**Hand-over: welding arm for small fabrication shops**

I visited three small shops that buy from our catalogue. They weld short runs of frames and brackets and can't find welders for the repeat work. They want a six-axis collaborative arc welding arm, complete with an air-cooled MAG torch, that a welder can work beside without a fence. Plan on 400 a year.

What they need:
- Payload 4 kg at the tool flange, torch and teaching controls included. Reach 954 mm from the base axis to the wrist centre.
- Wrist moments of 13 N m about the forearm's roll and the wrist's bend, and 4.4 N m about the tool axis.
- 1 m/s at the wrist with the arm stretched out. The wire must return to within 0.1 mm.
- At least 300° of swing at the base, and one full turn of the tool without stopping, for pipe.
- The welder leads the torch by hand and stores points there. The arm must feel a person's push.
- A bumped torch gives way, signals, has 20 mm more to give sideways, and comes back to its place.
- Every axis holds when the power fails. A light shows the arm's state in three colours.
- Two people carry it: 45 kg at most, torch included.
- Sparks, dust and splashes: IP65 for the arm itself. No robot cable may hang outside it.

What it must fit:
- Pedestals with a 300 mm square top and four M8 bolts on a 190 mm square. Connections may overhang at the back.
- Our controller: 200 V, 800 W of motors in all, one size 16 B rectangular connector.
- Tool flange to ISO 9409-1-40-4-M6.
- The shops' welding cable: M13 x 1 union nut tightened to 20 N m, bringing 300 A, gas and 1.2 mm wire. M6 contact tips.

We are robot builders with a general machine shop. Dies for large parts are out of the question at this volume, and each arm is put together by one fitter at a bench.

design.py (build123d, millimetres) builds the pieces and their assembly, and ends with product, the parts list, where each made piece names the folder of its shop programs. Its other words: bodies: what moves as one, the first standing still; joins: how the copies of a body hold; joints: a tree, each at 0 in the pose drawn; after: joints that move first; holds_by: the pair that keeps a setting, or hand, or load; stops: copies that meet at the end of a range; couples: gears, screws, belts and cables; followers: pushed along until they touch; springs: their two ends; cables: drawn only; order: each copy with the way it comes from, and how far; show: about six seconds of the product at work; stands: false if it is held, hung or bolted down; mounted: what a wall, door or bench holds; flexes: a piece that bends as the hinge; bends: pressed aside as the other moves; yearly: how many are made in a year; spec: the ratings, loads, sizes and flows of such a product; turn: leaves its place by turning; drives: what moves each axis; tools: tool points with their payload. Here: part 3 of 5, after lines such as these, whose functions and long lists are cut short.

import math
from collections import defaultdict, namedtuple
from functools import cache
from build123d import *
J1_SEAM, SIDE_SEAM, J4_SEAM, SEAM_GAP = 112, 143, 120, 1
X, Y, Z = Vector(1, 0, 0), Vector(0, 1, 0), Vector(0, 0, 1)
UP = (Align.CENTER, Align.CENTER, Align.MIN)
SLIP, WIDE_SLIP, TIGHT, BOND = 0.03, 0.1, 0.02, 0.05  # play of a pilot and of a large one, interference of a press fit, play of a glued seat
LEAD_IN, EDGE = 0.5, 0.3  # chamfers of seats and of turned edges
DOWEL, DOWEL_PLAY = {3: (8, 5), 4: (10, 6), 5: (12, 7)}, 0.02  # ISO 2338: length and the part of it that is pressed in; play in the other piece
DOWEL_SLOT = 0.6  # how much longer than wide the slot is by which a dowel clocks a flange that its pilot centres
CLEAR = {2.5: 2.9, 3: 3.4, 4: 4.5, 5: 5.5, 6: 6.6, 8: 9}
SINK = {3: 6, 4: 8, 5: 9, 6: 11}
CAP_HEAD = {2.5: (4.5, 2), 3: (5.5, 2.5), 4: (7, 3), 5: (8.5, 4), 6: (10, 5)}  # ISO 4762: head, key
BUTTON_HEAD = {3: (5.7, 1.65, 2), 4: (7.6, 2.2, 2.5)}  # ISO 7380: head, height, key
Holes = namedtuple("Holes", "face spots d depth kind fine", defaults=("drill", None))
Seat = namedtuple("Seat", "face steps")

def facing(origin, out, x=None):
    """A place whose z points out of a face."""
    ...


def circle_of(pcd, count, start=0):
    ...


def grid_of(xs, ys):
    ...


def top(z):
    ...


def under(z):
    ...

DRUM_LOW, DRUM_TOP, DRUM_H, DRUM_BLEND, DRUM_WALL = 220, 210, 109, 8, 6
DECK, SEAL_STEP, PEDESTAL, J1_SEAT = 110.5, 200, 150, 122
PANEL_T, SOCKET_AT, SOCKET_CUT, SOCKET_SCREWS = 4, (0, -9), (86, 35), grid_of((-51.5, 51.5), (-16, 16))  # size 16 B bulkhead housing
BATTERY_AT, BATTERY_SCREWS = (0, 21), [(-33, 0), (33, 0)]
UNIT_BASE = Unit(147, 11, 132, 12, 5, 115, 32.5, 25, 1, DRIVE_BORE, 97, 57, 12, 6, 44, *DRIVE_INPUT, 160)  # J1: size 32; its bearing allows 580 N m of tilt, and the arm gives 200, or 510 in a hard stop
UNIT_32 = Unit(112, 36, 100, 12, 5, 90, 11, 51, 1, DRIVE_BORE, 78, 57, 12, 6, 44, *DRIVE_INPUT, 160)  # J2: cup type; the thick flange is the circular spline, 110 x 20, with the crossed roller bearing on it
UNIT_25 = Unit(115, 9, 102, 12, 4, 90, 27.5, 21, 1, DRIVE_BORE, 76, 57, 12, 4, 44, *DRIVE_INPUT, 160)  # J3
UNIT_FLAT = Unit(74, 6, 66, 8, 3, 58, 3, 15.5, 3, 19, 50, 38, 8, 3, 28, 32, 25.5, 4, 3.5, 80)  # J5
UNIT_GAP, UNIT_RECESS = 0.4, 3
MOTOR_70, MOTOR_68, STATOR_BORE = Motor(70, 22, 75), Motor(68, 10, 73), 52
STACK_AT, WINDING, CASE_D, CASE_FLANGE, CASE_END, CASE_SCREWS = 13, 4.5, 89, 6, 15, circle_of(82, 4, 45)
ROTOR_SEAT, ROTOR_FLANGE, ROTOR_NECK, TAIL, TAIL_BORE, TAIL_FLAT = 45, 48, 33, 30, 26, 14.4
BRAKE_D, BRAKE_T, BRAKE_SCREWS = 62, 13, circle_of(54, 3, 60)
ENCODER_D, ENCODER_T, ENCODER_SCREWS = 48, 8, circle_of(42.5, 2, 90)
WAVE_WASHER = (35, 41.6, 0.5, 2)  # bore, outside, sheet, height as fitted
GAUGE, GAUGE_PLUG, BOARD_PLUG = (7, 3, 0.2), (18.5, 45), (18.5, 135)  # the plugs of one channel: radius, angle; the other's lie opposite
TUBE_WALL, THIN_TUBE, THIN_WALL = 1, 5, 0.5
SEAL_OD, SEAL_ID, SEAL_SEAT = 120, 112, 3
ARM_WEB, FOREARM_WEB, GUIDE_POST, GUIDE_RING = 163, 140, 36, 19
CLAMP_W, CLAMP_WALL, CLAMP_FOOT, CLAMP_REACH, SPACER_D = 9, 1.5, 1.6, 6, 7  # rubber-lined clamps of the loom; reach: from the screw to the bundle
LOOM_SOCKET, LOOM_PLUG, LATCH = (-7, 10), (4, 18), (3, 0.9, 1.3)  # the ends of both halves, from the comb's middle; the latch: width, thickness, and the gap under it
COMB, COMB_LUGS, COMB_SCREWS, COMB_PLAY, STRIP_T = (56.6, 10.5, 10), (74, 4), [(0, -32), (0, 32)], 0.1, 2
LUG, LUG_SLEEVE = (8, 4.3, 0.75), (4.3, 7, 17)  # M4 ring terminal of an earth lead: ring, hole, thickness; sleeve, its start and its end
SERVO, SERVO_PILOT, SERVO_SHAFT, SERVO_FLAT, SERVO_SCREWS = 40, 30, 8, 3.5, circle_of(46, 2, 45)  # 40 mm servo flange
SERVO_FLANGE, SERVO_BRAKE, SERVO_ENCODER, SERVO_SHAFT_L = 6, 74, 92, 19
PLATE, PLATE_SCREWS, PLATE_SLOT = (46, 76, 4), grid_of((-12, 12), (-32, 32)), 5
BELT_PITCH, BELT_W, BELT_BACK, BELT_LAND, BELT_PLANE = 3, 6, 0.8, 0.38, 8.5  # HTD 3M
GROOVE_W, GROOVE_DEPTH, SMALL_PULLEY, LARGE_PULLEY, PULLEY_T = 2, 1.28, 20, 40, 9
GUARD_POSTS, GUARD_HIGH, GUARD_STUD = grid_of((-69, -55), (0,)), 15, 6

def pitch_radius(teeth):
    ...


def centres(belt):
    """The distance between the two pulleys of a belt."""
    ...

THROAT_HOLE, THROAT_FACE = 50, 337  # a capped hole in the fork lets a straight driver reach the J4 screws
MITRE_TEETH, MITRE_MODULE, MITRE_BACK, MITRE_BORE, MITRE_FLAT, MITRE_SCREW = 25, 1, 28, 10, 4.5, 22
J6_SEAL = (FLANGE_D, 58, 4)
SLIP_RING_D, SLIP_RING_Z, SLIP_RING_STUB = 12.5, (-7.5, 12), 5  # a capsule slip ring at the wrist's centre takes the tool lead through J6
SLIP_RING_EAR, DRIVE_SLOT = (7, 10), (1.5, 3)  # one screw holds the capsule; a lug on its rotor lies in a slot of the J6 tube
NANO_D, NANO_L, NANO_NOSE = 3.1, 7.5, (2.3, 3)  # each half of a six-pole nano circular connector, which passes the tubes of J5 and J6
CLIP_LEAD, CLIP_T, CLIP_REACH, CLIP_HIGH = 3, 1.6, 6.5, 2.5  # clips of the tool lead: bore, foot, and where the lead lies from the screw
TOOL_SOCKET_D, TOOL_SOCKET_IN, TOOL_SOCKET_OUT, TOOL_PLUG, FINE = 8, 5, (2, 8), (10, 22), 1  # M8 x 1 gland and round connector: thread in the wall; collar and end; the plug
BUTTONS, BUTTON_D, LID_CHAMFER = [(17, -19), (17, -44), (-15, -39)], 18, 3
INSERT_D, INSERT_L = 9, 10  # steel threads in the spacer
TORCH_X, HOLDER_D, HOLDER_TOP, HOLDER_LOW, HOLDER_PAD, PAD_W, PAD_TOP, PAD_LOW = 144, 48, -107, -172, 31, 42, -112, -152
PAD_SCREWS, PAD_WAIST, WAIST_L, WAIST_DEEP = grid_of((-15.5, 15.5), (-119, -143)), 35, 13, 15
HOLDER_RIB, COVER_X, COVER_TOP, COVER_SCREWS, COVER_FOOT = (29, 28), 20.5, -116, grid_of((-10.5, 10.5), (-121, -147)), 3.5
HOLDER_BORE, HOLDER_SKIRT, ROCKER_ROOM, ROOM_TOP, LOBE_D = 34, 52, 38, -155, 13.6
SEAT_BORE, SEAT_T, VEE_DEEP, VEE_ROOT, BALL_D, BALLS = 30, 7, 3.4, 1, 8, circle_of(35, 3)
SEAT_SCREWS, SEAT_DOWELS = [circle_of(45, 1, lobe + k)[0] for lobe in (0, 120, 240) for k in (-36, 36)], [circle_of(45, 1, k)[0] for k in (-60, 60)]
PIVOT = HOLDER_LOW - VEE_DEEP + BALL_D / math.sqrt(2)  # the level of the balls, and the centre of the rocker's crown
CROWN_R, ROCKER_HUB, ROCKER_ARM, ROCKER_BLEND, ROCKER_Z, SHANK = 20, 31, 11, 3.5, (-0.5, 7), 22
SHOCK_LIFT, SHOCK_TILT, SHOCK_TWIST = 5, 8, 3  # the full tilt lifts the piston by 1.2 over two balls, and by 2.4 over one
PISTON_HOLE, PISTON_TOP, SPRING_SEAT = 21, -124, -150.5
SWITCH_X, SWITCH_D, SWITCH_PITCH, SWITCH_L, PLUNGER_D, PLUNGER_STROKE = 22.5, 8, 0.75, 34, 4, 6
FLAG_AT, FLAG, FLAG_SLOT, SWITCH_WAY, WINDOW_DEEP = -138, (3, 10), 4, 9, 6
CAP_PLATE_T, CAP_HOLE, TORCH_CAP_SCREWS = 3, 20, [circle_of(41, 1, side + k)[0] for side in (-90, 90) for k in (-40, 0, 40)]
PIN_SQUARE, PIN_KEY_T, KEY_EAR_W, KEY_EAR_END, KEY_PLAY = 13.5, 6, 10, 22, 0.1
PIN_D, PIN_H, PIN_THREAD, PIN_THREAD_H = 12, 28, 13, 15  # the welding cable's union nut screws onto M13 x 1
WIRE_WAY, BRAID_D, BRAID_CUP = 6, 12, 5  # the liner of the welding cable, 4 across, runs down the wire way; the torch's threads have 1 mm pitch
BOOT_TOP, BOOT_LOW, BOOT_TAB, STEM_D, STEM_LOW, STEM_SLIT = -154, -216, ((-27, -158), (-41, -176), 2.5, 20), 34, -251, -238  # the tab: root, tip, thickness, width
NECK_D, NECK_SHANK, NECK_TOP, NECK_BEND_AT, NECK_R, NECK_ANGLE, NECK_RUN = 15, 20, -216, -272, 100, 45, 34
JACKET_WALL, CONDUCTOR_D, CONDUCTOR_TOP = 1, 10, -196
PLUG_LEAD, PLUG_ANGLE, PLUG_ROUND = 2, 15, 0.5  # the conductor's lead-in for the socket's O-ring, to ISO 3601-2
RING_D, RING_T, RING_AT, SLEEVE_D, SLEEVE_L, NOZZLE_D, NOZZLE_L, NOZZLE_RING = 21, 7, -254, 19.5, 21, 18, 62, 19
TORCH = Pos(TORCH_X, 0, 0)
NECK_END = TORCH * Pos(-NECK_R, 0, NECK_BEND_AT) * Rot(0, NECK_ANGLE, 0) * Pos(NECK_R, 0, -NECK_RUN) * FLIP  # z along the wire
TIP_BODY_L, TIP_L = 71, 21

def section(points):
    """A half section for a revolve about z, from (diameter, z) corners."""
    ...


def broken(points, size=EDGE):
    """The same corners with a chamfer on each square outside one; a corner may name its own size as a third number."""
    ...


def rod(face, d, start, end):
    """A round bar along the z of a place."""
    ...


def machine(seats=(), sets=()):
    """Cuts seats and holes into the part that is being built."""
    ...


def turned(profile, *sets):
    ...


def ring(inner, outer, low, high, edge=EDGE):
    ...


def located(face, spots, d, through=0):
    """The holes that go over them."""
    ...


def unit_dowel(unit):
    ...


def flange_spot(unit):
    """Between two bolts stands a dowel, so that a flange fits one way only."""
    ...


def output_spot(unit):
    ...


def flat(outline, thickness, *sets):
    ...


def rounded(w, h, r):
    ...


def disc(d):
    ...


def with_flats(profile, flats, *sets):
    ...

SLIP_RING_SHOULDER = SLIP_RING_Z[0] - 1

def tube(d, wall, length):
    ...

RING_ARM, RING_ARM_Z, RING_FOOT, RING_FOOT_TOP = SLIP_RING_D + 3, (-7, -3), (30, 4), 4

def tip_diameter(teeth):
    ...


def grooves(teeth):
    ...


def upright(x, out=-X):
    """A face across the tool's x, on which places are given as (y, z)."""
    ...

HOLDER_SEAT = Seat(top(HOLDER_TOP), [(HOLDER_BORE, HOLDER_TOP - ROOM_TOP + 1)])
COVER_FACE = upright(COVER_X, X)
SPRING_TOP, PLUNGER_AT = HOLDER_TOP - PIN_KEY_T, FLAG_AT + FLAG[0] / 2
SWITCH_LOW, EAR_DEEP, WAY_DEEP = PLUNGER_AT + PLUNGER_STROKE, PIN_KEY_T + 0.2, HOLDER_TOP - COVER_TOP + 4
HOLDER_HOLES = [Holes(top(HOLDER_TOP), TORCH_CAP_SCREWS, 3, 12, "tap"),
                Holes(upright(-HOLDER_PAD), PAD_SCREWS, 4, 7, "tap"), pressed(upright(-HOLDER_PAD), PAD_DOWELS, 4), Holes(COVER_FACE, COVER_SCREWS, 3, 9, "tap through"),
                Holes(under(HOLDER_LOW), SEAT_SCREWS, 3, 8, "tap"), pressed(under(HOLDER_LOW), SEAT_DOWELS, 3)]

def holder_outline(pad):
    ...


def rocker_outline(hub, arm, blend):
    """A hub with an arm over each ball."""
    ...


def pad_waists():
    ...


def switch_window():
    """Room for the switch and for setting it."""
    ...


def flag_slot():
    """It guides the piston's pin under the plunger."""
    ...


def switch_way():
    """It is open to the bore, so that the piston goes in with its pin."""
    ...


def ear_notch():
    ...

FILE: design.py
def make_torch_holder():
    with BuildPart() as holder:
        add(rod(Pos(), HOLDER_SKIRT, HOLDER_LOW, PAD_LOW))
        extrude(top(PAD_LOW) * holder_outline(pad=True), amount=PAD_TOP - PAD_LOW, dir=Z)
        extrude(top(PAD_TOP) * holder_outline(pad=False), amount=HOLDER_TOP - PAD_TOP, dir=Z)
        extrude(top(HOLDER_LOW) * rocker_outline(ROCKER_ROOM, LOBE_D, 1), amount=ROOM_TOP - HOLDER_LOW, dir=Z, mode=Mode.SUBTRACT)
        with Locations((COVER_X, 0, PAD_LOW)):  # seat of the cover
            Box(20, HOLDER_D, COVER_TOP - PAD_LOW, align=(Align.MIN, Align.CENTER, Align.MIN), mode=Mode.SUBTRACT)
        for window in (switch_window(), flag_slot()):
            extrude(COVER_FACE * window, amount=WINDOW_DEEP, dir=-X, mode=Mode.SUBTRACT)
        for pocket, depth in ((switch_way(), WAY_DEEP), (ear_notch(), EAR_DEEP)):
            extrude(top(HOLDER_TOP) * pocket, amount=depth, dir=-Z, mode=Mode.SUBTRACT)
        for waist in pad_waists():
            extrude(upright(-HOLDER_PAD) * waist, amount=WAIST_DEEP, dir=X, mode=Mode.SUBTRACT)
        machine([HOLDER_SEAT], HOLDER_HOLES)
    return holder.part


COVER_T, COVER_MIDDLE, CHANNEL_DEEP = HOLDER_RIB[0] - COVER_X, (COVER_TOP + PAD_LOW) / 2, SWITCH_X + SWITCH_WAY / 2 - COVER_X
COVER_HOLES = [Holes(top(COVER_FOOT), COVER_SCREWS, CLEAR[3], COVER_FOOT)]


def cover_outline():
    return Pos(0, COVER_MIDDLE) * rounded(HOLDER_RIB[1], COVER_TOP - PAD_LOW - 0.4, 1)


def cover_pockets():
    return [Pos(y + math.copysign(4, y), z) * SlotCenterToCenter(8, SINK[3] + 0.6, mode=Mode.PRIVATE).face() for y, z in COVER_SCREWS]


def switch_channel():
    high, low = COVER_TOP + 4, FLAG_AT - FLAG_SLOT
    return Pos(0, (high + low) / 2) * rounded(SWITCH_WAY, high - low, 2.7)


def make_holder_cover():
    """It lies on z = 0, with the torch's axis along y."""
    pockets = cover_pockets()
    with BuildPart() as plate:
        extrude(cover_outline(), amount=COVER_T, dir=Z)
        for pocket in pockets:
            extrude(top(COVER_FOOT) * pocket, amount=COVER_T, dir=Z, mode=Mode.SUBTRACT)
        extrude(switch_channel(), amount=CHANNEL_DEEP, dir=Z, mode=Mode.SUBTRACT)
        machine(sets=COVER_HOLES)
    return plate.part


SEAT_LOW = HOLDER_LOW - SEAT_T
SEAT_RING = ring(SEAT_BORE, HOLDER_SKIRT, SEAT_LOW, HOLDER_LOW)
SEAT_HOLES = [Holes(under(SEAT_LOW), SEAT_SCREWS, SINK[3], 3.2, "sink"), Holes(under(SEAT_LOW + 3.2), SEAT_SCREWS, CLEAR[3], SEAT_T - 3.2), located(under(SEAT_LOW), SEAT_DOWELS, 3, SEAT_T)]


def make_seat_ring():
    with BuildPart() as seat_ring:
        add(turned(SEAT_RING, *SEAT_HOLES))
        for x, y in BALLS:
            with BuildSketch(Plane((0, 0, HOLDER_LOW), x_dir=(-y, x, 0), z_dir=(x, y, 0))) as vee:
                Polygon((0, -VEE_DEEP), (VEE_DEEP + 1, 1), (-VEE_DEEP - 1, 1), align=None)
                fillet(vee.vertices().sort_by(Axis.Y)[0], VEE_ROOT)
            extrude(amount=HOLDER_SKIRT, mode=Mode.SUBTRACT)
    return seat_ring.part


ROCKER_LOW, ARM_TOP = (PIVOT + z for z in ROCKER_Z)
CROWN_LOW, ROCKER_TOP = (PIVOT + math.sqrt(CROWN_R**2 - (d / 2) ** 2) for d in (ROCKER_HUB, SHANK + 2))
ROCKER_PIN = facing((-ROCKER_HUB / 2, 0, PIVOT + 5), -X)
ROCKER_HOLES = [Holes(under(ROCKER_LOW), BALLS, BALL_D + BOND, BALL_D / 2 - ROCKER_Z[0], "sink"), Holes(ROCKER_PIN, [(0, 0)], 3, 6, "ream through")]


def make_rocker():
    with BuildPart() as rocker:
        with BuildSketch(Plane.XZ):
            with BuildLine():
                Polyline((SHANK / 2 + 1, ROCKER_TOP), (0, ROCKER_TOP), (0, ROCKER_LOW), (ROCKER_HUB / 2, ROCKER_LOW), (ROCKER_HUB / 2, CROWN_LOW))
                RadiusArc((SHANK / 2 + 1, ROCKER_TOP), (ROCKER_HUB / 2, CROWN_LOW), CROWN_R)
            make_face()
        revolve(axis=Axis.Z)
        extrude(top(ROCKER_LOW) * rocker_outline(ROCKER_HUB, ROCKER_ARM, ROCKER_BLEND), amount=ARM_TOP - ROCKER_LOW, dir=Z)
        machine([Seat(under(ROCKER_LOW), [(SHANK, ROCKER_TOP - ROCKER_LOW + 1)])], ROCKER_HOLES)
    return rocker.part


CONE_APEX = PIVOT + CROWN_R * math.sqrt(2)  # the crown lies in a cone of 90 degrees
SPRING_OD, SPRING_WIRE, SPRING_COILS, SPRING_FREE = 29, 4.5, 4, 44.5  # 500 N as fitted: the tip gives way at 4.4 to 8.8 N m
PISTON_D, PISTON_LOW = HOLDER_BORE - 0.2, CONE_APEX - HOLDER_BORE / 2 + 1  # its play lets the vees alone place the torch
PISTON = broken([(PISTON_HOLE, CONE_APEX - PISTON_HOLE / 2), (HOLDER_BORE - 2, PISTON_LOW), (PISTON_D, PISTON_LOW), (PISTON_D, PISTON_TOP), (SPRING_OD + 0.6, PISTON_TOP),
                 (SPRING_OD + 0.6, SPRING_SEAT), (PISTON_HOLE, SPRING_SEAT)])
FLAG_HOLE, FLAG_IN = Holes(facing((PISTON_D / 2, 0, FLAG_AT), X), [(0, 0)], FLAG[0], 3, "ream through"), (PISTON_D - SPRING_OD - 0.6) / 2


def make_shock_piston():
    return turned(PISTON, FLAG_HOLE)


def make_shock_spring():
    return tube(SPRING_OD, SPRING_WIRE, SPRING_TOP - SPRING_SEAT)


# Cap, pin, key and bush are measured from the holder's top
TORCH_CAP_HOLES = [Holes(top(CAP_PLATE_T), TORCH_CAP_SCREWS, CLEAR[3], CAP_PLATE_T), Holes(top(CAP_PLATE_T), [(SWITCH_X, 0)], SWITCH_D, CAP_PLATE_T, "tap through", SWITCH_PITCH)]

BUSH_T, PIN_COLLAR, PIN_LOW = 1.5, 17, -13
PIN_BUSH = broken([(PIN_THREAD + 0.1, 0.4 - CAP_PLATE_T), (CAP_HOLE - 0.2, 0.4 - CAP_PLATE_T), (CAP_HOLE - 0.2, 0), (CAP_HOLE + 3, 0), (CAP_HOLE + 3, BUSH_T, 0), (PIN_THREAD + 0.1, BUSH_T, 0)])
POWER_PIN = broken([(WIRE_WAY, PIN_LOW + BRAID_CUP, 0), (BRAID_D + BOND, PIN_LOW + BRAID_CUP), (BRAID_D + BOND, PIN_LOW), (PIN_COLLAR, PIN_LOW), (PIN_COLLAR, 0), (PIN_THREAD, 0),
                    (PIN_THREAD, CAP_PLATE_T + PIN_THREAD_H, 0), (PIN_D, CAP_PLATE_T + PIN_THREAD_H + 0.5), (PIN_D, CAP_PLATE_T + PIN_H, 0.8), (WIRE_WAY, CAP_PLATE_T + PIN_H)])
PIN_GROOVE = (PIN_D - 2.4, CAP_PLATE_T + PIN_H - 7, 2)  # diameter, z, width: for an O-ring 9.5 x 1.5


def make_torch_cap():
    return flat(holder_outline(pad=False) - disc(CAP_HOLE), CAP_PLATE_T, *TORCH_CAP_HOLES)


def grooved(profile, d, z, wide, *sets):
    """A turned piece with one groove outside: its diameter, lower wall and width."""
    with BuildPart() as piece:
        add(turned(profile, *sets))
        revolve(section(ring(d, d + 3, z, z + wide, 0)), Axis.Z, mode=Mode.SUBTRACT)
    return piece.part


def make_power_pin():
    with BuildPart() as pin:
        add(grooved(POWER_PIN, *PIN_GROOVE))
        with BuildSketch():
            Circle(PIN_COLLAR)
            Rectangle(PIN_SQUARE, PIN_SQUARE, mode=Mode.SUBTRACT)
        extrude(amount=-PIN_KEY_T, mode=Mode.SUBTRACT)
    return pin.part


def pin_key_outline():
    """A disc with one ear, which is relieved at its root."""
    wide, relief = KEY_EAR_W - KEY_PLAY, 3.2
    with BuildSketch() as outline:
        Circle(HOLDER_BORE / 2 - KEY_PLAY)
        RectangleRounded(KEY_EAR_END - 0.3, wide, 1.6, align=(Align.MAX, Align.CENTER))
        with Locations(*[(-HOLDER_BORE / 2 - 3, side * (wide + relief) / 2) for side in (-1, 1)]):
            SlotCenterToCenter(10, relief, mode=Mode.SUBTRACT)
        RectangleRounded(PIN_SQUARE + KEY_PLAY, PIN_SQUARE + KEY_PLAY, 1.6, mode=Mode.SUBTRACT)
    return outline.sketch.face()


def make_pin_key():
    with BuildPart() as key:
        extrude(pin_key_outline(), amount=PIN_KEY_T, dir=-Z)
    return key.part


def make_pin_bush():
    return turned(PIN_BUSH)


# The stem's shoulder meets the seat ring at the end of the travel. The neck is keyed by one screw, drawn home by a cone point and held by the slit collar.
STEM_TOP, STEM_BORE, LINER_TOP, SOCKET_D = SEAT_LOW - SHOCK_LIFT, 18, -186, 15
TORCH_STEM = broken([(NECK_SHANK, STEM_LOW), (STEM_D - 5, STEM_LOW), (STEM_D, STEM_LOW + 2.5), (STEM_D, STEM_TOP), (SHANK + 2, STEM_TOP), (SHANK + 2, ROCKER_LOW, 0), (SHANK + TIGHT, ROCKER_LOW),
                     (SHANK + TIGHT, ROCKER_TOP - 3, LEAD_IN), (STEM_BORE, ROCKER_TOP - 3), (STEM_BORE, LINER_TOP, 0), (NECK_SHANK, LINER_TOP)])
SLIT_W, COLLAR_SLIT, KEY_W = 1, 2, 4
STEM_KEY, STEM_POINT = facing((STEM_D / 2 - 0.5, 0, NECK_TOP - 8), X), Rot(0, 0, -45) * facing((STEM_D / 2, 0, NECK_TOP - 7), X)
STEM_PINCH = facing((-(STEM_D + NECK_SHANK) / 4, 5.5, (STEM_SLIT + STEM_LOW) / 2), Y)
STEM_HOLES = [Holes(STEM_KEY * top(1), [(0, 0)], SINK[4], 1, "sink"), Holes(STEM_KEY, [(0, 0)], KEY_W, 7.5, "tap through"), Holes(STEM_POINT, [(0, 0)], 5, 8, "tap through"),
              Holes(STEM_PINCH * top(9), [(0, 0)], SINK[3], 9, "sink"), Holes(STEM_PINCH, [(0, 0)], CLEAR[3], 5.5, "sink"), Holes(STEM_PINCH * top(-5.5), [(0, 0)], 3, 13, "tap through"),
              located(ROCKER_PIN * top((SHANK - ROCKER_HUB) / 2 + 0.1), [(0, 0)], 3, 3)]
STEM_LINER = broken([(NECK_D - 2 * JACKET_WALL + 0.3, NECK_TOP), (NECK_SHANK - BOND, NECK_TOP), (NECK_SHANK - BOND, LINER_TOP), (SOCKET_D, LINER_TOP), (SOCKET_D, NECK_TOP + 2), (NECK_D - 2 * JACKET_WALL + 0.3, NECK_TOP + 2)])
SOCKET_LOW, SOCKET_TOP = NECK_TOP + 2, LINER_TOP - 2
CONTACT_SOCKET = broken([(CONDUCTOR_D + 0.1, SOCKET_LOW), (SOCKET_D - BOND, SOCKET_LOW), (SOCKET_D - BOND, SOCKET_TOP), (BRAID_D + BOND, SOCKET_TOP), (BRAID_D + BOND, SOCKET_TOP - BRAID_CUP), (WIRE_WAY, SOCKET_TOP - BRAID_CUP, 0),
                         (WIRE_WAY, CONDUCTOR_TOP + 0.5, 0), (CONDUCTOR_D + 0.1, CONDUCTOR_TOP + 0.5)])
SOCKET_GROOVES = ((CONDUCTOR_D + 2.4, SOCKET_LOW + 2, 2), (CONDUCTOR_D + 1, SOCKET_LOW + 5.5, 10))  # diameter, z, width: for an O-ring 10 x 1.5 and for the contact band


def make_torch_stem():
    with BuildPart() as stem:
        add(turned(TORCH_STEM, *STEM_HOLES))
        with Locations((0, 0, STEM_SLIT)):
            Box(STEM_D, 2 * STEM_D, SLIT_W, align=(Align.MAX, Align.CENTER, Align.MIN), mode=Mode.SUBTRACT)
            Box(STEM_D, COLLAR_SLIT, STEM_SLIT - STEM_LOW, align=(Align.MAX, Align.CENTER, Align.MAX), mode=Mode.SUBTRACT)
    return stem.part


def make_stem_liner():
    return turned(STEM_LINER)


def make_contact_socket():
    with BuildPart() as socket:
        add(turned(CONTACT_SOCKET))
        for d, z, wide in SOCKET_GROOVES:
            add(rod(Pos(), d, z, z + wide), mode=Mode.SUBTRACT)
    return socket.part


BOOT_INSIDE = [(STEM_D - 0.8, BOOT_LOW), (STEM_D - 0.8, BOOT_LOW + 1.5), (47.5, BOOT_LOW + 1.5), (56, -197.5), (56, -195.5), (54, -192.5), (44, -188), (44, -182.5), (HOLDER_SKIRT - 2.9, SEAT_LOW - 1.2), (HOLDER_SKIRT - 2.6, BOOT_TOP)]  # stretched on by 5 per cent
BOOT = [(56, BOOT_TOP), (58, BOOT_TOP - 1), (58, -179), (55, -182), (48, -184), (48, -187), (57, -191), (60, -195), (60, -198), (52, BOOT_LOW + 2), (49, BOOT_LOW), *BOOT_INSIDE]


def make_boot():
    """One fold of thin rubber, which gives with the torch; its lip closes on the stem."""
    root, tip, thick, wide = BOOT_TAB
    with BuildPart() as boot:
        add(turned(BOOT))
        with BuildSketch(Plane.XZ):  # the tab to pull it off by
            SlotCenterPoint(((root[0] + tip[0]) / 2, (root[1] + tip[1]) / 2), tip, thick)
        extrude(amount=wide / 2, both=True, taper=1)
        revolve(section([(0, BOOT_LOW), *BOOT_INSIDE, (0, BOOT_TOP)]), Axis.Z, mode=Mode.SUBTRACT)
    return boot.part


# The neck's three tubes are cut and slid into each other straight. The filled neck is bent once, and the conductor's end is faced after that.
# Bush and sleeve are each keyed by a set screw, so the nozzle unscrews alone. The tip body screws onto the conductor until its floor bears on the conductor's faced end:
# preload and current go from copper to brass, and it stands clear of the ceramic tube behind it.
JACKET_END, BUSH_SPIGOT, BUSH_L, BODY_D, BODY_AT, BODY_THREAD_L, BODY_RELIEF = 5, 15.5, 24.5, 12.5, 40, 7, 3
NOZZLE_THREAD, NOZZLE_GRIP, CERAMIC = 16, 10, (10.2, 12.2, 15)  # the ceramic tube: bore, outside, length
NOZZLE_AT, NOZZLE_BORE, CONDUCTOR_END = RING_T + SLEEVE_L, NOZZLE_THREAD - FINE, BODY_AT + BODY_THREAD_L + BODY_RELIEF
NOZZLE_END, NOZZLE_TAPER = NOZZLE_AT + NOZZLE_L, 24
THREAD_RELIEF, NOZZLE_GROOVE = (NOZZLE_THREAD - 1.4, 1.5), (NOZZLE_D - 0.6, NOZZLE_AT + NOZZLE_RING, 1)
NECK_FRONT = TORCH.inverse() * NECK_END
BUSH_KEY, SLEEVE_KEY = facing((0, -RING_D / 2, JACKET_END / 2), -Y), facing((0, -SLEEVE_D / 2, RING_T + 8), -Y)
JACKET_HOLE = Holes(NECK_FRONT * BUSH_KEY * top((NECK_D - RING_D) / 2), [(0, 0)], 3.1, JACKET_WALL + 0.4)
BUSH_HOLES = [Holes(BUSH_KEY, [(0, 0)], 3, 3.5, "tap through"), Holes(SLEEVE_KEY * top((BUSH_SPIGOT - SLEEVE_D) / 2), [(0, 0)], 3, 1.05, "sink")]
SLEEVE_HOLE = Holes(SLEEVE_KEY, [(0, 0)], 3, 2.5, "tap through")
NECK_SHANK_PROFILE = ring(NECK_D + BOND, NECK_SHANK - SLIP, RING_AT, NECK_TOP, LEAD_IN)
KEYWAY_FLOOR, KEYWAY_L, DIMPLE = NECK_SHANK / 2 - 1.9, 11, 1.6
KEYWAY_AT = facing((KEYWAY_FLOOR, 0, NECK_TOP), X, Z)
CONDUCTOR, JACKET = (CONDUCTOR_D, WIRE_WAY, CONDUCTOR_TOP, CONDUCTOR_END), (NECK_D, NECK_D - 2 * JACKET_WALL, NECK_TOP - 2, JACKET_END)  # diameter, bore, start, end
NECK_RING = ring(NECK_D - 0.6, RING_D, 0, RING_T, 0)  # stretched on by 4 per cent
NECK_BUSH = broken([(NECK_D + BOND, 0), (RING_D, 0, 0.6), (RING_D, RING_T, 0.6), (BUSH_SPIGOT - BOND, RING_T), (BUSH_SPIGOT - BOND, BUSH_L),
                    (CONDUCTOR_D + 0.1, BUSH_L, 0), (CONDUCTOR_D + 0.1, JACKET_END, 0), (NECK_D + BOND, JACKET_END)])
NOZZLE_SLEEVE = broken([(BUSH_SPIGOT, RING_T), (SLEEVE_D, RING_T), (SLEEVE_D, NOZZLE_AT), (NOZZLE_THREAD, NOZZLE_AT), (NOZZLE_THREAD, NOZZLE_AT + NOZZLE_GRIP, 0.7), (BODY_D, NOZZLE_AT + NOZZLE_GRIP),
                        (BODY_D, NOZZLE_AT - 3, 0), (BUSH_SPIGOT, NOZZLE_AT - 3)])
NOZZLE = broken([(NOZZLE_THREAD, NOZZLE_AT), (NOZZLE_D, NOZZLE_AT, 0), (NOZZLE_D, NOZZLE_END - NOZZLE_TAPER), (13.5, NOZZLE_END), (11, NOZZLE_END), (11, NOZZLE_END - 18), (NOZZLE_BORE, NOZZLE_END - NOZZLE_TAPER - 0.3),
                 (NOZZLE_BORE, NOZZLE_AT + NOZZLE_GRIP + 2, 0), (NOZZLE_THREAD, NOZZLE_AT + NOZZLE_GRIP + 2)])
TIP_NOSE, TIP_THREAD, BODY_FLATS, DIFFUSER_AT, FLATS_AT = 9, 8, 10, 59, CONDUCTOR_END + 2
FUNNEL = [(WIRE_WAY + 0.2, CONDUCTOR_END), (5, CONDUCTOR_END + 6)]  # it leads the liner in
RELIEF_D, RELIEF_AT = CONDUCTOR_D + 0.2, BODY_AT + BODY_THREAD_L
TIP_BODY = broken([(CONDUCTOR_D, BODY_AT, 0), (BODY_D, BODY_AT), (BODY_D, FLATS_AT), (BODY_FLATS + 1, FLATS_AT), (BODY_FLATS + 1, DIFFUSER_AT), (TIP_NOSE, DIFFUSER_AT), (TIP_NOSE, TIP_BODY_L), (6, TIP_BODY_L, 0),
                   (6, TIP_BODY_L - TIP_THREAD, 0), (5, TIP_BODY_L - TIP_THREAD, 0), *FUNNEL[::-1], (RELIEF_D, CONDUCTOR_END), (RELIEF_D, RELIEF_AT), (CONDUCTOR_D, RELIEF_AT)])
GAS_HOLES = [Holes(Rot(0, 0, turn) * facing((BODY_FLATS / 2 + 0.5, 0, DIFFUSER_AT - 3.5), X), [(0, 0)], 2, BODY_FLATS + 1) for turn in (0, 90)]


def neck_tube(d, bore, start, end):
    """From a level in the stem, round the bend, to so far along the nozzle."""
    bend = Vector(0, 0, NECK_BEND_AT)
    with BuildPart() as neck:
        with BuildLine() as path:
            Line((0, 0, start), bend)
            arc = TangentArc(bend, (NECK_FRONT * top(-NECK_RUN)).position, tangent=-Z)
            Line(arc @ 1, (NECK_FRONT * top(end)).position)
        with BuildSketch(Plane.XY.offset(start)):
            Circle(d / 2)
            Circle(bore / 2, mode=Mode.SUBTRACT)
        sweep(path=path.wire())
    return neck.part


def plug_corner():
    """The half section of what the lead-in takes off the conductor's end; both of its edges are rounded."""
    r, low = CONDUCTOR_D / 2, CONDUCTOR_TOP - PLUG_LEAD
    cone = [(r - PLUG_LEAD * math.tan(math.radians(PLUG_ANGLE)), CONDUCTOR_TOP), (r, low)]
    with BuildSketch() as corner:
        Polygon((r - 1.5, CONDUCTOR_TOP), *cone, (r, low - 0.5), (r + 1, low - 0.5), (r + 1, CONDUCTOR_TOP + 1), (r - 1.5, CONDUCTOR_TOP + 1), align=None)
        fillet([corner.vertices().sort_by_distance(p)[0] for p in cone], PLUG_ROUND)
    return corner.sketch.face()


def make_torch_neck():  # the conductor
    with BuildPart() as conductor:
        add(neck_tube(*CONDUCTOR))
        revolve(Plane.XZ * plug_corner(), Axis.Z, mode=Mode.SUBTRACT)
    return conductor.part


def make_neck_jacket():
    with BuildPart() as jacket:
        add(neck_tube(*JACKET))
        machine(sets=[JACKET_HOLE])
    return jacket.part


def keyway():
    with BuildSketch() as outline:
        SlotOverall(2 * KEYWAY_L, KEY_W + BOND)
    return outline.sketch.face()


def make_neck_shank():
    with BuildPart() as shank_sleeve:
        add(turned(NECK_SHANK_PROFILE))
        extrude(KEYWAY_AT * keyway(), amount=3, dir=X, mode=Mode.SUBTRACT)
        with Locations(STEM_POINT * top((NECK_SHANK - STEM_D) / 2 - DIMPLE)):
            Cone(0, 2 * DIMPLE, 2 * DIMPLE, align=UP, mode=Mode.SUBTRACT)
    return shank_sleeve.part


def make_neck_ring():
    return turned(NECK_RING)


def make_neck_bush():
    return turned(NECK_BUSH, *BUSH_HOLES)


def make_nozzle_sleeve():
    return grooved(NOZZLE_SLEEVE, THREAD_RELIEF[0], NOZZLE_AT, THREAD_RELIEF[1], SLEEVE_HOLE)


def make_nozzle():
    return grooved(NOZZLE, *NOZZLE_GROOVE)


def make_tip_body():
    with BuildPart() as body:
        add(turned(TIP_BODY, *GAS_HOLES))
        with Locations(*[(side * BODY_FLATS, 0, FLATS_AT) for side in (-1, 1)]):  # flats for a spanner
            Box(BODY_FLATS, 2 * BODY_FLATS, DIFFUSER_AT - FLATS_AT, align=UP, mode=Mode.SUBTRACT)
    return body.part


# ================================================================ bought parts, drawn to their outer sizes
def key_socket(key, z, depth):
    return Solid.extrude(Face(Wire.make_polygon([(x, y, z) for x, y in circle_of(key / math.cos(math.pi / 6), 6)])), (0, 0, -depth))


def shank(d, length):
    return [(0, -length), (0.78 * d, -length), (d, 0.12 * d - length), (d, 0)]


def make_cap_screw(d, length):  # ISO 4762
    head, key = CAP_HEAD[d]
    with BuildPart() as screw:
        revolve(section([*shank(d, length), (head, 0), (head, 0.9 * d), (0.9 * head, d), (0, d)]), Axis.Z)
        add(key_socket(key, d, 0.55 * d), mode=Mode.SUBTRACT)
    return screw.part


def make_button_screw(d, length):  # ISO 7380
    head, high, key = BUTTON_HEAD[d]
    with BuildPart() as screw:
        revolve(section([*shank(d, length), (head, 0), (head, 0.15 * high), (0.9 * head, 0.4 * high), (0.7 * head, 0.78 * high), (1.25 * key, high), (0, high)]), Axis.Z)
        add(key_socket(key, high, 0.6 * high), mode=Mode.SUBTRACT)
    return screw.part


def make_set_screw(d, length):  # ISO 4026
    with BuildPart() as screw:
        revolve(section([*shank(d, length), (0, 0)]), Axis.Z)
        add(key_socket(d / 2, 0, 0.4 * length), mode=Mode.SUBTRACT)
    return screw.part


def make_point_screw(d, length):  # ISO 4027
    with BuildPart() as screw:
        revolve(section([(0, -length), (d / 4, -length), (d, 3 * d / 8 - length), (d, 0), (0, 0)]), Axis.Z)
        add(key_socket(d / 2, 0, 0.4 * length), mode=Mode.SUBTRACT)
    return screw.part


def make_ball():
    with BuildPart() as ball:
        Sphere(BALL_D / 2)
    return ball.part


def make_nut(d, key, high):
    with BuildPart() as nut:
        add(key_socket(key, high, high))
        add(rod(Pos(), d, 0, high), mode=Mode.SUBTRACT)
    return nut.part


def make_dowel(d, length):  # ISO 2338
    return turned(broken([(0, 0), (d, 0), (d, length), (0, length)], d / 10))


def make_race(size, outer):
    """One ring of a ball bearing; the balls count with the outer one."""
    bore, od, wide = size
    parting, deep, play = bore + 0.32 * (od - bore), (od - bore) / 8, 0.1 * outer
    raceway = [(parting + play, z) if k != 1 else (parting + play - deep, z) for k, z in enumerate((wide / 2 - deep, wide / 2, wide / 2 + deep))]
    back = od if outer else bore
    return turned(broken([(back, wide), (back, 0), (parting + play, 0), *raceway, (parting + play, wide)], EDGE if outer else 0.2))


# ---------------------------------------------------------------- strain wave units: the flange seats on z = 0, the output looks up
MOTOR_OF = {UNIT_BASE: MOTOR_68, UNIT_32: MOTOR_70, UNIT_25: MOTOR_68}


def unit_taps(u):
    """The threads of the housing, the output and the input."""
    return ([Holes(under(-u.depth), CASE_SCREWS, 3, 7)] if u in MOTOR_OF else [], [Holes(top(u.outz), circle_of(u.opcd, u.on), u.om, 7 if u is UNIT_FLAT else 9)],
            [Holes(under(-u.depth - u.reach), circle_of(u.ipcd, u.inn), 3, 6)])


def dowel_slot(face, spots, d):
    """It runs radially, so that the dowel clocks the flange and does not fight its pilot."""
    (x, y), = spots
    return face * Pos(x, y) * SlotCenterToCenter(DOWEL_SLOT, d + DOWEL_PLAY, math.degrees(math.atan2(y, x)))


def make_reducer_housing(u):
    slot = dowel_slot(top(u.ft), flange_spot(u), unit_dowel(u))
    high, pilot, inner, pocket = u.outz - u.proud, u.body - SLIP, u.ind + 2 * UNIT_GAP, u.outd + 2 * UNIT_GAP
    rear = [(inner, -u.depth - 2), (MOTOR_OF[u].od, -u.depth - 2), (MOTOR_OF[u].od, -u.depth)] if u in MOTOR_OF else [(inner, -u.depth)]
    with BuildPart() as housing:
        revolve(section(broken([*rear, (pilot, -u.depth, 0.8), (pilot, 0), (u.od, 0), (u.od, u.ft), (pilot, u.ft), (pilot, high, 0.8), (pocket, high), (pocket, 2 - UNIT_GAP), (inner, 2 - UNIT_GAP)])), Axis.Z)
        machine(sets=[Holes(top(u.ft), circle_of(u.pcd, u.n), CLEAR[u.m], u.ft), *unit_taps(u)[0]])
        extrude(slot, amount=u.ft, dir=-Z, mode=Mode.SUBTRACT)
    return housing.part


def make_reducer_output(u):
    bore, (length, fast), slot = u.bore + 5 + 2 * UNIT_GAP, DOWEL[unit_dowel(u)], dowel_slot(top(u.outz), output_spot(u), unit_dowel(u))
    with BuildPart() as output:
        revolve(section(broken([(bore, 2), (u.outd, 2), (u.outd, u.outz), (u.recess, u.outz), (u.recess, u.outz - UNIT_RECESS), (bore, u.outz - UNIT_RECESS)])), Axis.Z)
        machine(sets=unit_taps(u)[1])
        extrude(slot, amount=length - fast + 1, dir=-Z, mode=Mode.SUBTRACT)
    return output.part


def make_reducer_input(u):
    low = -u.depth - u.reach
    return turned(broken([(u.bore, low), (u.ind, low), (u.ind, 2 - UNIT_GAP), (u.bore + 5, 2 - UNIT_GAP), (u.bore + 5, u.outz - 4), (u.bore, u.outz - 4)]), *unit_taps(u)[2])


# ---------------------------------------------------------------- frameless motors, brakes and encoders
def make_stator(m):
    return turned(ring(STATOR_BORE, m.od, 0, m.stack, 0))


def make_windings(m):
    inner, outer = STATOR_BORE + 1, m.od - 4.5
    with BuildPart() as coils:
        for low in (-WINDING, m.stack):
            revolve(section(ring(inner, outer, low, low + WINDING, 1)), Axis.Z)
    return coils.part


def make_motor_rotor(m):
    return turned(ring(ROTOR_SEAT, STATOR_BORE - 1.2, 0, m.stack))


BRAKE_TAPS = Holes(top(BRAKE_T), ENCODER_SCREWS, 2.5, 5)
BRAKE_PLUG, ENCODER_PLUG, PLUG = (BRAKE_D / 2 + 5, 0, 9), (ENCODER_D / 2 + 5, 0, 4), (8, 10, 6)


def with_socket(body, mouth):
    with BuildPart() as unit:
        add(body)
        with Locations(mouth):
            Box(*PLUG, align=(Align.MAX, Align.CENTER, Align.CENTER))
    return unit.part


def make_brake_body():
    return with_socket(turned(broken([(TAIL + 4, 0), (BRAKE_D, 0), (BRAKE_D, BRAKE_T), (TAIL + 2, BRAKE_T), (TAIL + 2, 5.2), (TAIL + 17, 5.2), (TAIL + 17, 2), (TAIL + 4, 2)]),
                              Holes(top(BRAKE_T), BRAKE_SCREWS, CLEAR[3], BRAKE_T), BRAKE_TAPS), BRAKE_PLUG)


def keyed_disc(d, low, high):
    """A disc with the flatted bore of a rotor shaft's tail."""
    with BuildPart() as plate:
        with BuildSketch(Plane.XY.offset(low)):
            Circle(d / 2)
            Circle(TAIL / 2, mode=Mode.SUBTRACT)
            with Locations((TAIL_FLAT + 0.02, 0)):
                Rectangle(2, 10, align=(Align.MIN, Align.CENTER))
        extrude(amount=high - low)
    return plate.part


def make_brake_disc():
    return keyed_disc(TAIL + 16, 2.1, 5.1)


def make_encoder_reader():
    return with_socket(turned(broken([(TAIL + 7, 0), (ENCODER_D, 0), (ENCODER_D, ENCODER_T), (TAIL_BORE, ENCODER_T), (TAIL_BORE, ENCODER_T - 1.6), (TAIL + 7, ENCODER_T - 1.6)]),
                              Holes(top(ENCODER_T), ENCODER_SCREWS, CLEAR[2.5], ENCODER_T)), ENCODER_PLUG)


def make_encoder_ring():
    return keyed_disc(TAIL + 6, 1, ENCODER_T - 2)


def make_wave_washer():
    bore, od, sheet, high = WAVE_WASHER
    wave, turns = (high - sheet) / 2, [math.radians(angle) for angle in range(0, 360, 10)]
    rims = [Edge.make_spline([(d / 2 * math.cos(a), d / 2 * math.sin(a), wave + wave * math.cos(3 * a)) for a in turns], periodic=True) for d in (bore, od)]
    with BuildPart() as washer:
        extrude(Face.make_surface_from_curves(*rims), amount=sheet, dir=Z)
    return washer.part


# ---------------------------------------------------------------- servo motors, pulleys, belts and mitre gears
SERVO_PLUGS = (-40, -83)  # the sockets of power and encoder lie along the case


def make_servo_case():
    with BuildPart() as case:
        extrude(rounded(SERVO, SERVO, 2), amount=SERVO_FLANGE, dir=-Z)
        with BuildSketch(Plane.XY.offset(-SERVO_FLANGE)):
            Rectangle(SERVO, SERVO)
            with GridLocations(SERVO, SERVO, 2, 2):
                RectangleRounded(17, 17, 4.5, mode=Mode.SUBTRACT)
        extrude(amount=SERVO_FLANGE - SERVO_BRAKE)
        add(rod(Pos(), SERVO - 3, -SERVO_BRAKE, -SERVO_ENCODER))
        add(rod(Pos(), SERVO_PILOT, 0, 2.5))
        with Locations(*[(0, SERVO / 2 - 1, z) for z in SERVO_PLUGS]):
            Box(14, 8, 14)
        machine(sets=[Holes(top(0), SERVO_SCREWS, CLEAR[4], SERVO_FLANGE), Holes(top(2.5), [(0, 0)], SERVO_SHAFT + 0.2, SERVO_BRAKE)])
    return case.part


def make_servo_shaft():
    return with_flats(broken([(0, 2.6 - SERVO_BRAKE), (SERVO_SHAFT - 0.01, 2.6 - SERVO_BRAKE), (SERVO_SHAFT - 0.01, SERVO_SHAFT_L), (0, SERVO_SHAFT_L)]), [(SERVO_FLAT, SERVO_SHAFT_L - 8, SERVO_SHAFT_L)])


PULLEY_HUB, PULLEY_SCREW = 15, SERVO_SHAFT_L - 3
PULLEY_TAP = Holes(facing((PULLEY_HUB / 2, 0, PULLEY_SCREW), X), [(0, 0)], 3, PULLEY_HUB / 2 - SERVO_FLAT)


def make_small_pulley():
    low, high, tip = BELT_PLANE - 3.5, BELT_PLANE + 3.5, tip_diameter(SMALL_PULLEY)
    with BuildPart() as pulley:
        add(turned([(SERVO_SHAFT, PLATE[2]), (22, PLATE[2]), (22, low), (tip, low), (tip, high), (22, high), (22, high + 1), (PULLEY_HUB, high + 1), (PULLEY_HUB, SERVO_SHAFT_L), (SERVO_SHAFT, SERVO_SHAFT_L)], PULLEY_TAP))
        extrude(top(low) * grooves(SMALL_PULLEY), amount=high - low, mode=Mode.SUBTRACT)
    return pulley.part


def belt_lay(belt):
    """Pitch radii, the slant of the runs and their length."""
    r1, r2 = pitch_radius(belt[1]), pitch_radius(belt[2])
    slant = math.asin((r1 - r2) / centres(belt))
    return r1, r2, slant, centres(belt) * math.cos(slant)


def on_belt(belt, s, h):
    """The point that lies s along the loop, clockwise from where it leaves the motor's pulley, and h outside the pitch line."""
    r1, r2, a, run = belt_lay(belt)
    for x, r, start, turn, next_r in ((0, r1, math.pi / 2 - a, math.pi - 2 * a, r2), (centres(belt), r2, a - math.pi / 2, math.pi + 2 * a, r1)):
        if s < run:
            return x + (r + h) * math.cos(start) + s * math.sin(start), (r + h) * math.sin(start) - s * math.cos(start)
        s -= run
        if s < next_r * turn or x:
            return centres(belt) - x + (next_r + h) * math.cos(start - s / next_r), (next_r + h) * math.sin(start - s / next_r)
        s -= next_r * turn


def pulley_turns(belt):
    """How far each pulley is turned so that its grooves take the belt's teeth."""
    r1, r2, a, run = belt_lay(belt)
    return math.degrees(math.pi / 2 - a - BELT_PITCH / 2 / r1), math.degrees(math.pi / 2 - a - (BELT_PITCH / 2 - run) % BELT_PITCH / r2)


def make_belt(belt):
    r1, r2, a, run = belt_lay(belt)
    flank = [(0.4, 1.1), (0.85, 0.55), (0.95, 0)]
    tooth = [(-u, depth) for u, depth in flank[::-1]] + flank
    first, second = on_belt(belt, 0, BELT_BACK), on_belt(belt, run, BELT_BACK)
    with BuildPart() as loop:
        with BuildSketch(Plane.XY.offset(BELT_PLANE - BELT_W / 2)):
            with BuildLine():
                Line(first, second)
                ThreePointArc(second, (centres(belt) + r2 + BELT_BACK, 0), (second[0], -second[1]))
                Line((second[0], -second[1]), (first[0], -first[1]))
                ThreePointArc((first[0], -first[1]), (-r1 - BELT_BACK, 0), first)
            make_face()
            Polygon(*[on_belt(belt, (k + 0.5) * BELT_PITCH + u, -BELT_LAND - depth) for k in range(belt[0]) for u, depth in tooth][::-1], align=None, mode=Mode.SUBTRACT)
        extrude(amount=BELT_W, dir=Z)
    return loop.part


MITRE_HUB, MITRE_FACE = 20, 5
MITRE_TAP = Holes(facing((MITRE_HUB / 2, 0, MITRE_SCREW), X), [(0, 0)], 4, MITRE_HUB / 2 - MITRE_FLAT)


def make_mitre_gear():
    """The apex of its pitch cone lies at the origin; a tooth gap looks along x."""
    m, cone = MITRE_MODULE, MITRE_TEETH * MITRE_MODULE / math.sqrt(2)
    along, up, toe = (X + Z).normalized(), (X - Z).normalized(), 1 - MITRE_FACE / cone

    def corner(share, high):
        p = (along * cone + up * high) * share
        return 2 * p.X, p.Z

    flank = [(0.48 * m, -1.25 * m), (0.62 * m, -0.6 * m), (0.83 * m, 0), (1.08 * m, 0.55 * m), (1.45 * m, 1.2 * m)]
    gap = flank + [(-w, h) for w, h in flank[::-1]]
    cutter = Solid.make_loft([Wire.make_polygon([(along * cone + up * h + Y * w) * share for w, h in gap]) for share in (toe - 0.1, 1.1)], ruled=True)
    heel, front = corner(1, -2.5 * m), corner(toe, -2 * m)
    with BuildPart() as gear:
        add(turned([(MITRE_BORE, front[1]), front, corner(toe, m), corner(1, m), heel, (MITRE_HUB, heel[1]), (MITRE_HUB, MITRE_BACK - 1), (13, MITRE_BACK - 1), (13, MITRE_BACK), (MITRE_BORE, MITRE_BACK)], MITRE_TAP))
        add([Rot(0, 0, 360 * k / MITRE_TEETH) * cutter for k in range(MITRE_TEETH)], mode=Mode.SUBTRACT)
    return gear.part


# ---------------------------------------------------------------- seals
LIP_T, LIP_BENT = 0.8, 0.5  # a thin conical lip on a flat heel, bent back by the face that it runs on: about 10 N, and 0.2 to 0.6 N m of drag


def lip_seal(bore, od, gap):
    """gap: from the heel's seat to the face that turns."""
    root, tip = Vector(bore / 2 + 0.9, LIP_T + 0.3), Vector(od / 2 - 0.7, gap + LIP_BENT)
    along = (tip - root).normalized()
    below = tip + along.cross(Z) * LIP_T
    fork = below - along * ((below.Y - LIP_T) / along.Y)
    return turned([(bore, 0), (od, 0), (od, LIP_T), *[(2 * p.X, p.Y) for p in (fork, below, tip, root)], (bore, root.Y)])


def make_face_seal():
    return lip_seal(SEAL_ID, SEAL_OD, SEAL_SEAT + SEAM_GAP)


def make_base_seal():
    return lip_seal(SEAL_STEP, DRUM_TOP - 1, J1_SEAM - DRUM_H)


def make_shaft_seal():
    bore, od, wide = J6_SEAL
    return turned([(bore + 2, 0), (od, 0), (od, wide), (bore + 1, wide), (bore - 0.3, wide / 2)])


def make_end_cap():
    tight, wide = THROAT_HOLE + 0.3, 7
    return turned([(0, 0), (tight - 1, 0), (tight, -0.5), (tight, 1 - wide), (tight - 1, -wide), (tight - 2.6, -wide), (tight - 2.6, -1.3), (0, -1.3)])


def make_o_ring(bore):
    with BuildPart() as cord:
        Torus(bore / 2 + 0.75, 0.75)
    return cord.part


# ---------------------------------------------------------------- electrical parts
SOCKET, SOCKET_FLANGE, SOCKET_INSERT = (93, 43, 29), (113, 43, 4), 14


def make_bulkhead_socket():
    with BuildPart() as socket:
        extrude(rounded(*SOCKET_FLANGE[:2], 4), amount=SOCKET_FLANGE[2])
        extrude(rounded(*SOCKET[:2], 5), amount=SOCKET[2])
        extrude(rounded(SOCKET_CUT[0] - 1, SOCKET_CUT[1] - 1, 3), amount=-SOCKET_INSERT)
        extrude(top(SOCKET[2]) * rounded(SOCKET[0] - 7, SOCKET[1] - 7, 3), amount=-8, mode=Mode.SUBTRACT)
        with Locations((0, 0, SOCKET[2] - 8)), GridLocations(4.4, 5, 18, 6):  # 107 contacts and earth
            Hole(1.2, 6)
        with Locations(*[(x, y, 18) for x, y in grid_of((-30, 30), (-SOCKET[1] / 2, SOCKET[1] / 2))]):  # pegs for the hood's latches
            Cylinder(3, 8, rotation=(90, 0, 0))
        machine(sets=[Holes(top(SOCKET_FLANGE[2]), SOCKET_SCREWS, CLEAR[4], SOCKET_FLANGE[2])])
    return socket.part


BATTERY, BATTERY_LUGS = (56, 16, 17), (74, 12, 2)


def make_battery():
    with BuildPart() as box:
        extrude(rounded(*BATTERY_LUGS[:2], 3), amount=BATTERY_LUGS[2])
        extrude(rounded(*BATTERY[:2], 2), amount=BATTERY[2])
        machine(sets=[Holes(top(BATTERY_LUGS[2]), BATTERY_SCREWS, CLEAR[3], BATTERY_LUGS[2])])
    return box.part


def bar(start, end, wide, low, high):
    return Solid.make_box(end - start, wide, high - low, Plane((start, -wide / 2, low)))


def wire_side(c, half):
    """The face by which the cores enter a half of a connector."""
    return facing((LOOM_PLUG[1], 0, c.high / 2), X) if half == "plug" else facing((LOOM_SOCKET[0], 0, c.high / 2), -X)


def cavities(c, half):
    columns = [c.pitch * (k - c.ways / 4 + 0.5) for k in range(c.ways // 2)]
    return Holes(wire_side(c, half), grid_of(columns, (-c.pitch / 2, c.pitch / 2)), 0.7 * c.pitch, 3)


def make_loom_socket(c):
    (rear, mouth), lug = LOOM_SOCKET, COMB[2] / 2 + COMB_PLAY
    with BuildPart() as socket:
        add(bar(rear, mouth, c.wide, 0, c.high))
        add([bar(x, x + 1, c.wide + 2, 0, c.high - 1) for x in (-lug - 1, lug)])
        add(bar(mouth - 2.5, mouth - 1, LATCH[0] / 2, c.high, c.high + 1))  # the latch's catch
        add(bar(LOOM_PLUG[0], mouth, c.wide - 1.2, 0.6, c.high - 0.6), mode=Mode.SUBTRACT)
        machine(sets=[cavities(c, "socket")])
    return socket.part


def make_loom_plug(c):
    (nose, rear), mouth, (wide, thick, gap) = LOOM_PLUG, LOOM_SOCKET[1], LATCH
    with BuildPart() as plug:
        add([bar(nose + 0.2, mouth, c.wide - 1.3, 0.65, c.high - 0.65), bar(mouth, rear, c.wide, 0, c.high)])
        add([bar(mouth + 2, mouth + 3, wide, c.high, c.high + gap), bar(mouth - 3.8, rear, wide, c.high + gap, c.high + gap + thick),
             bar(mouth - 3.8, mouth - 2.6, wide, c.high + 0.3, c.high + gap)])  # the latch's root, lever and hook
        machine(sets=[cavities(c, "plug")])
    return plug.part


def make_slip_ring_body():
    (low, high), (x, y) = SLIP_RING_Z, SLIP_RING_EAR
    with BuildPart() as capsule:
        add(turned(broken([(THIN_TUBE + 0.2, low), (SLIP_RING_D - BOND, low), (SLIP_RING_D - BOND, high), (0, high), (0, high - 2), (THIN_TUBE + 0.2, high - 2)])))
        with BuildSketch(Plane.XY.offset(RING_ARM_Z[1])):
            Circle(SLIP_RING_D / 2 + 1)
            SlotCenterPoint((x / 2, y / 2), SLIP_RING_EAR, 7)
            Circle(SLIP_RING_D / 2 - 1, mode=Mode.SUBTRACT)
            with Locations(SLIP_RING_EAR):
                Circle(CLEAR[3] / 2, mode=Mode.SUBTRACT)
        extrude(amount=CLIP_T)
    return capsule.part

def make_slip_ring_rotor():
    stub, end = THIN_TUBE - 2 * THIN_WALL - 0.4, SLIP_RING_SHOULDER - SLIP_RING_STUB
    with BuildPart() as rotor:
        add(turned([(0, end), (stub - 1, end), (stub, end + 0.5), (stub, SLIP_RING_SHOULDER), (THIN_TUBE, SLIP_RING_SHOULDER), (THIN_TUBE, SLIP_RING_Z[1] - 2.1), (0, SLIP_RING_Z[1] - 2.1)]))
        with Locations((0, 0, SLIP_RING_SHOULDER)):
            Box(THIN_TUBE - 0.2, DRIVE_SLOT[0] - 0.3, DRIVE_SLOT[1] - 0.5, align=(Align.CENTER, Align.CENTER, Align.MAX))
    return rotor.part


def make_lead_plug():
    d, long = NANO_NOSE
    return turned(broken([(0, -long), (d, -long), (d, 0), (NANO_D, 0), (NANO_D, NANO_L), (0, NANO_L)], 0.1))


def make_lead_socket():
    d, long = NANO_NOSE
    return turned(broken([(0, -NANO_L), (NANO_D, -NANO_L), (NANO_D, 0), (d, 0), (d, -long - 0.2), (0, -long - 0.2)], 0.1))


def make_tool_socket():
    collar, end = TOOL_SOCKET_OUT
    with BuildPart() as socket:
        add(rod(Pos(), TOOL_SOCKET_D, -TOOL_SOCKET_IN, end))
        add(key_socket(10, collar, collar))
    return socket.part


def make_tool_plug():
    (d, length), (collar, end) = TOOL_PLUG, TOOL_SOCKET_OUT
    return turned(broken([(TOOL_SOCKET_D, collar + 1), (d, collar + 1), (d, length - 6), (d - 4, length), (0, length), (0, end), (TOOL_SOCKET_D, end)]))


def make_lead_clip():
    """The lead runs along y, beside the screw."""
    with BuildPart() as clip:
        with BuildSketch(Plane.XZ):
            with Locations((-3.5, 0)):
                Rectangle(CLIP_REACH + 3.5, CLIP_T, align=(Align.MIN, Align.MIN))
            with Locations((CLIP_REACH, CLIP_HIGH)):
                Circle(CLIP_HIGH)
                Circle(CLIP_LEAD / 2, mode=Mode.SUBTRACT)
        extrude(amount=3.5, both=True)
        machine(sets=[Holes(top(CLIP_T), [(0, 0)], CLEAR[3], CLIP_T)])
    return clip.part


def make_ring_terminal():
    (outer, hole, thick), (sleeve, start, end) = LUG, LUG_SLEEVE
    with BuildPart() as lug:
        with BuildSketch():
            Circle(outer / 2)
            Rectangle(start + 1, 3, align=(Align.MIN, Align.CENTER))
            Circle(hole / 2, mode=Mode.SUBTRACT)
        extrude(amount=thick)
        add(rod(facing((0, 0, sleeve / 2 + 0.05), X), sleeve, start, end))
    return lug.part


def make_strain_gauge():
    return flat(rounded(*GAUGE[:2], 0.5), GAUGE[2])


def make_cable_guide():
    with BuildPart() as guide:
        revolve(section([(0, -8), (4, -8), (4, 0), (9, 0), (8, GUIDE_POST - GUIDE_RING / 2), (0, GUIDE_POST - GUIDE_RING / 2)]), Axis.Z)
        with BuildSketch(Plane.XZ):
            with Locations((0, GUIDE_POST)):
                Circle(GUIDE_RING / 2 + 2)
                Circle(GUIDE_RING / 2, mode=Mode.SUBTRACT)
                Rectangle(3, GUIDE_RING, align=(Align.CENTER, Align.MIN), mode=Mode.SUBTRACT)  # the ring springs open here to take the cables
        extrude(amount=4, both=True)
    return guide.part


def in_clamp(d, along=0):
    """A point in the middle of the bundle, which runs along y, beside the screw."""
    return CLAMP_REACH + d / 2, along, CLAMP_WALL + d / 2


def make_cable_clamp(d):
    reach, _, high = in_clamp(d)
    with BuildPart() as clamp:
        with BuildSketch(Plane.XZ):
            with Locations((reach, high)):
                Circle(high)
                Circle(d / 2, mode=Mode.SUBTRACT)
        extrude(amount=CLAMP_W / 2, both=True)
        add([rod(Pos(), SPACER_D + 0.2, 0, CLAMP_FOOT), bar(0, reach - 2, SPACER_D + 0.2, 0, CLAMP_FOOT)])
        machine(sets=[Holes(top(CLAMP_FOOT), [(0, 0)], 4.3, CLAMP_FOOT)])
    return clamp.part


def make_spacer(length):
    return turned(ring(4.3, SPACER_D, 0, length, 0.2))


def make_guard_spacer():
    with BuildPart() as spacer:
        add(key_socket(5.5, GUARD_HIGH, GUARD_HIGH))
        for end in (Pos(), under(GUARD_HIGH)):
            add(end * turned([*shank(3, GUARD_STUD), (0, 0)]))
    return spacer.part


BUTTON_DEEP = 10


def make_button_body():
    return turned(broken([(0, -BUTTON_DEEP), (16, -BUTTON_DEEP), (16, 0), (BUTTON_D, 0), (BUTTON_D, 1), (BUTTON_D - 2, 2.5), (12.1, 2.5), (12.1, -3), (0, -3)]))


def make_button_cap():
    return turned(broken([(0, -3), (12, -3), (12, 2.8), (0, 2.8)]))


def make_switch_body():
    """Its threaded case stands on z = 0, and ends in a hexagon to set it by."""
    with BuildPart() as switch:
        add(turned(broken([(PLUNGER_D + 0.1, 0), (SWITCH_D, 0), (SWITCH_D, SWITCH_L - 3), (0, SWITCH_L - 3), (0, 2 * PLUNGER_STROKE), (PLUNGER_D + 0.1, 2 * PLUNGER_STROKE)])))
        add(key_socket(6, SWITCH_L, 3))
    return switch.part


def make_switch_plunger():
    return turned(broken([(0, -PLUNGER_STROKE), (PLUNGER_D, -PLUNGER_STROKE), (PLUNGER_D, PLUNGER_STROKE), (0, PLUNGER_STROKE)]))


GLAND_H = 11


def make_cable_gland():
    """Its insert is drawn as it grips the lead; slackened, it passes the lead's plug."""
    with BuildPart() as gland:
        revolve(section([(0, -TOOL_SOCKET_IN), (TOOL_SOCKET_D, -TOOL_SOCKET_IN), (TOOL_SOCKET_D, GLAND_H - 2), (9, GLAND_H - 2), (5.5, GLAND_H), (0, GLAND_H)]), Axis.Z)
        add([key_socket(10, 2.5, 2.5), key_socket(10, GLAND_H - 2, 5)])
        add(rod(Pos(), CLIP_LEAD, -TOOL_SOCKET_IN, GLAND_H), mode=Mode.SUBTRACT)
    return gland.part


def make_thread_insert():
    return turned(ring(6, INSERT_D, -INSERT_L, 0))


def make_flexible_conductor():
    return turned(ring(WIRE_WAY, BRAID_D, SOCKET_TOP - BRAID_CUP, HOLDER_TOP + PIN_LOW + BRAID_CUP, 0))


def make_contact_band():
    """A rolled strip whose louvres bow inward, and press on the neck's conductor."""
    d, z, wide = SOCKET_GROOVES[1]
    line = [(d, z + 0.1), (d, z + 1.5), (CONDUCTOR_D + 0.2, z + wide / 2), (d, z + wide - 1.5), (d, z + wide - 0.1)]
    with BuildPart() as band:
        revolve(section(line + [(across - 0.4, level) for across, level in line[::-1]]), Axis.Z, 330)
    return band.part


def make_neck_insulation():
    return neck_tube(NECK_D - 2 * JACKET_WALL - 0.1, CONDUCTOR_D + 0.1, SOCKET_LOW, JACKET_END)


def make_ceramic_tube():
    return turned(ring(*CERAMIC[:2], 0, CERAMIC[2], 0))


def make_gas_diffuser():
    long = NOZZLE_END - NOZZLE_TAPER - DIFFUSER_AT
    return turned(ring(TIP_NOSE + 0.1, NOZZLE_BORE - 0.2, 0, long), Holes(top(long), circle_of(12, 8), 1.7, long))


def make_contact_tip():
    return turned(broken([(1.4, -7), (6, -7), (6, 0), (8, 0), (8, TIP_L - 12), (5, TIP_L), (1.4, TIP_L)]))


# ================================================================ where every copy sits, what carries it, and how it gets there
# Every screw is set with thread lock, which also seals the holes through the connector plate. The metal flanges of reducers, bearing cap and bright ring
# get a liquid gasket
PLACES, BODIES, ORDER, JOINS = defaultdict(list), defaultdict(list), [], []


def xyz(v):
    return [round(c, 4) for c in v]


def way(frame, local=Z):
    return (frame * Pos(local)).position - frame.position


def copy(name, body, place):
    PLACES[name].append(place)
    BODIES[body].append(f"{name}-{len(PLACES[name])}")
    return BODIES[body][-1]
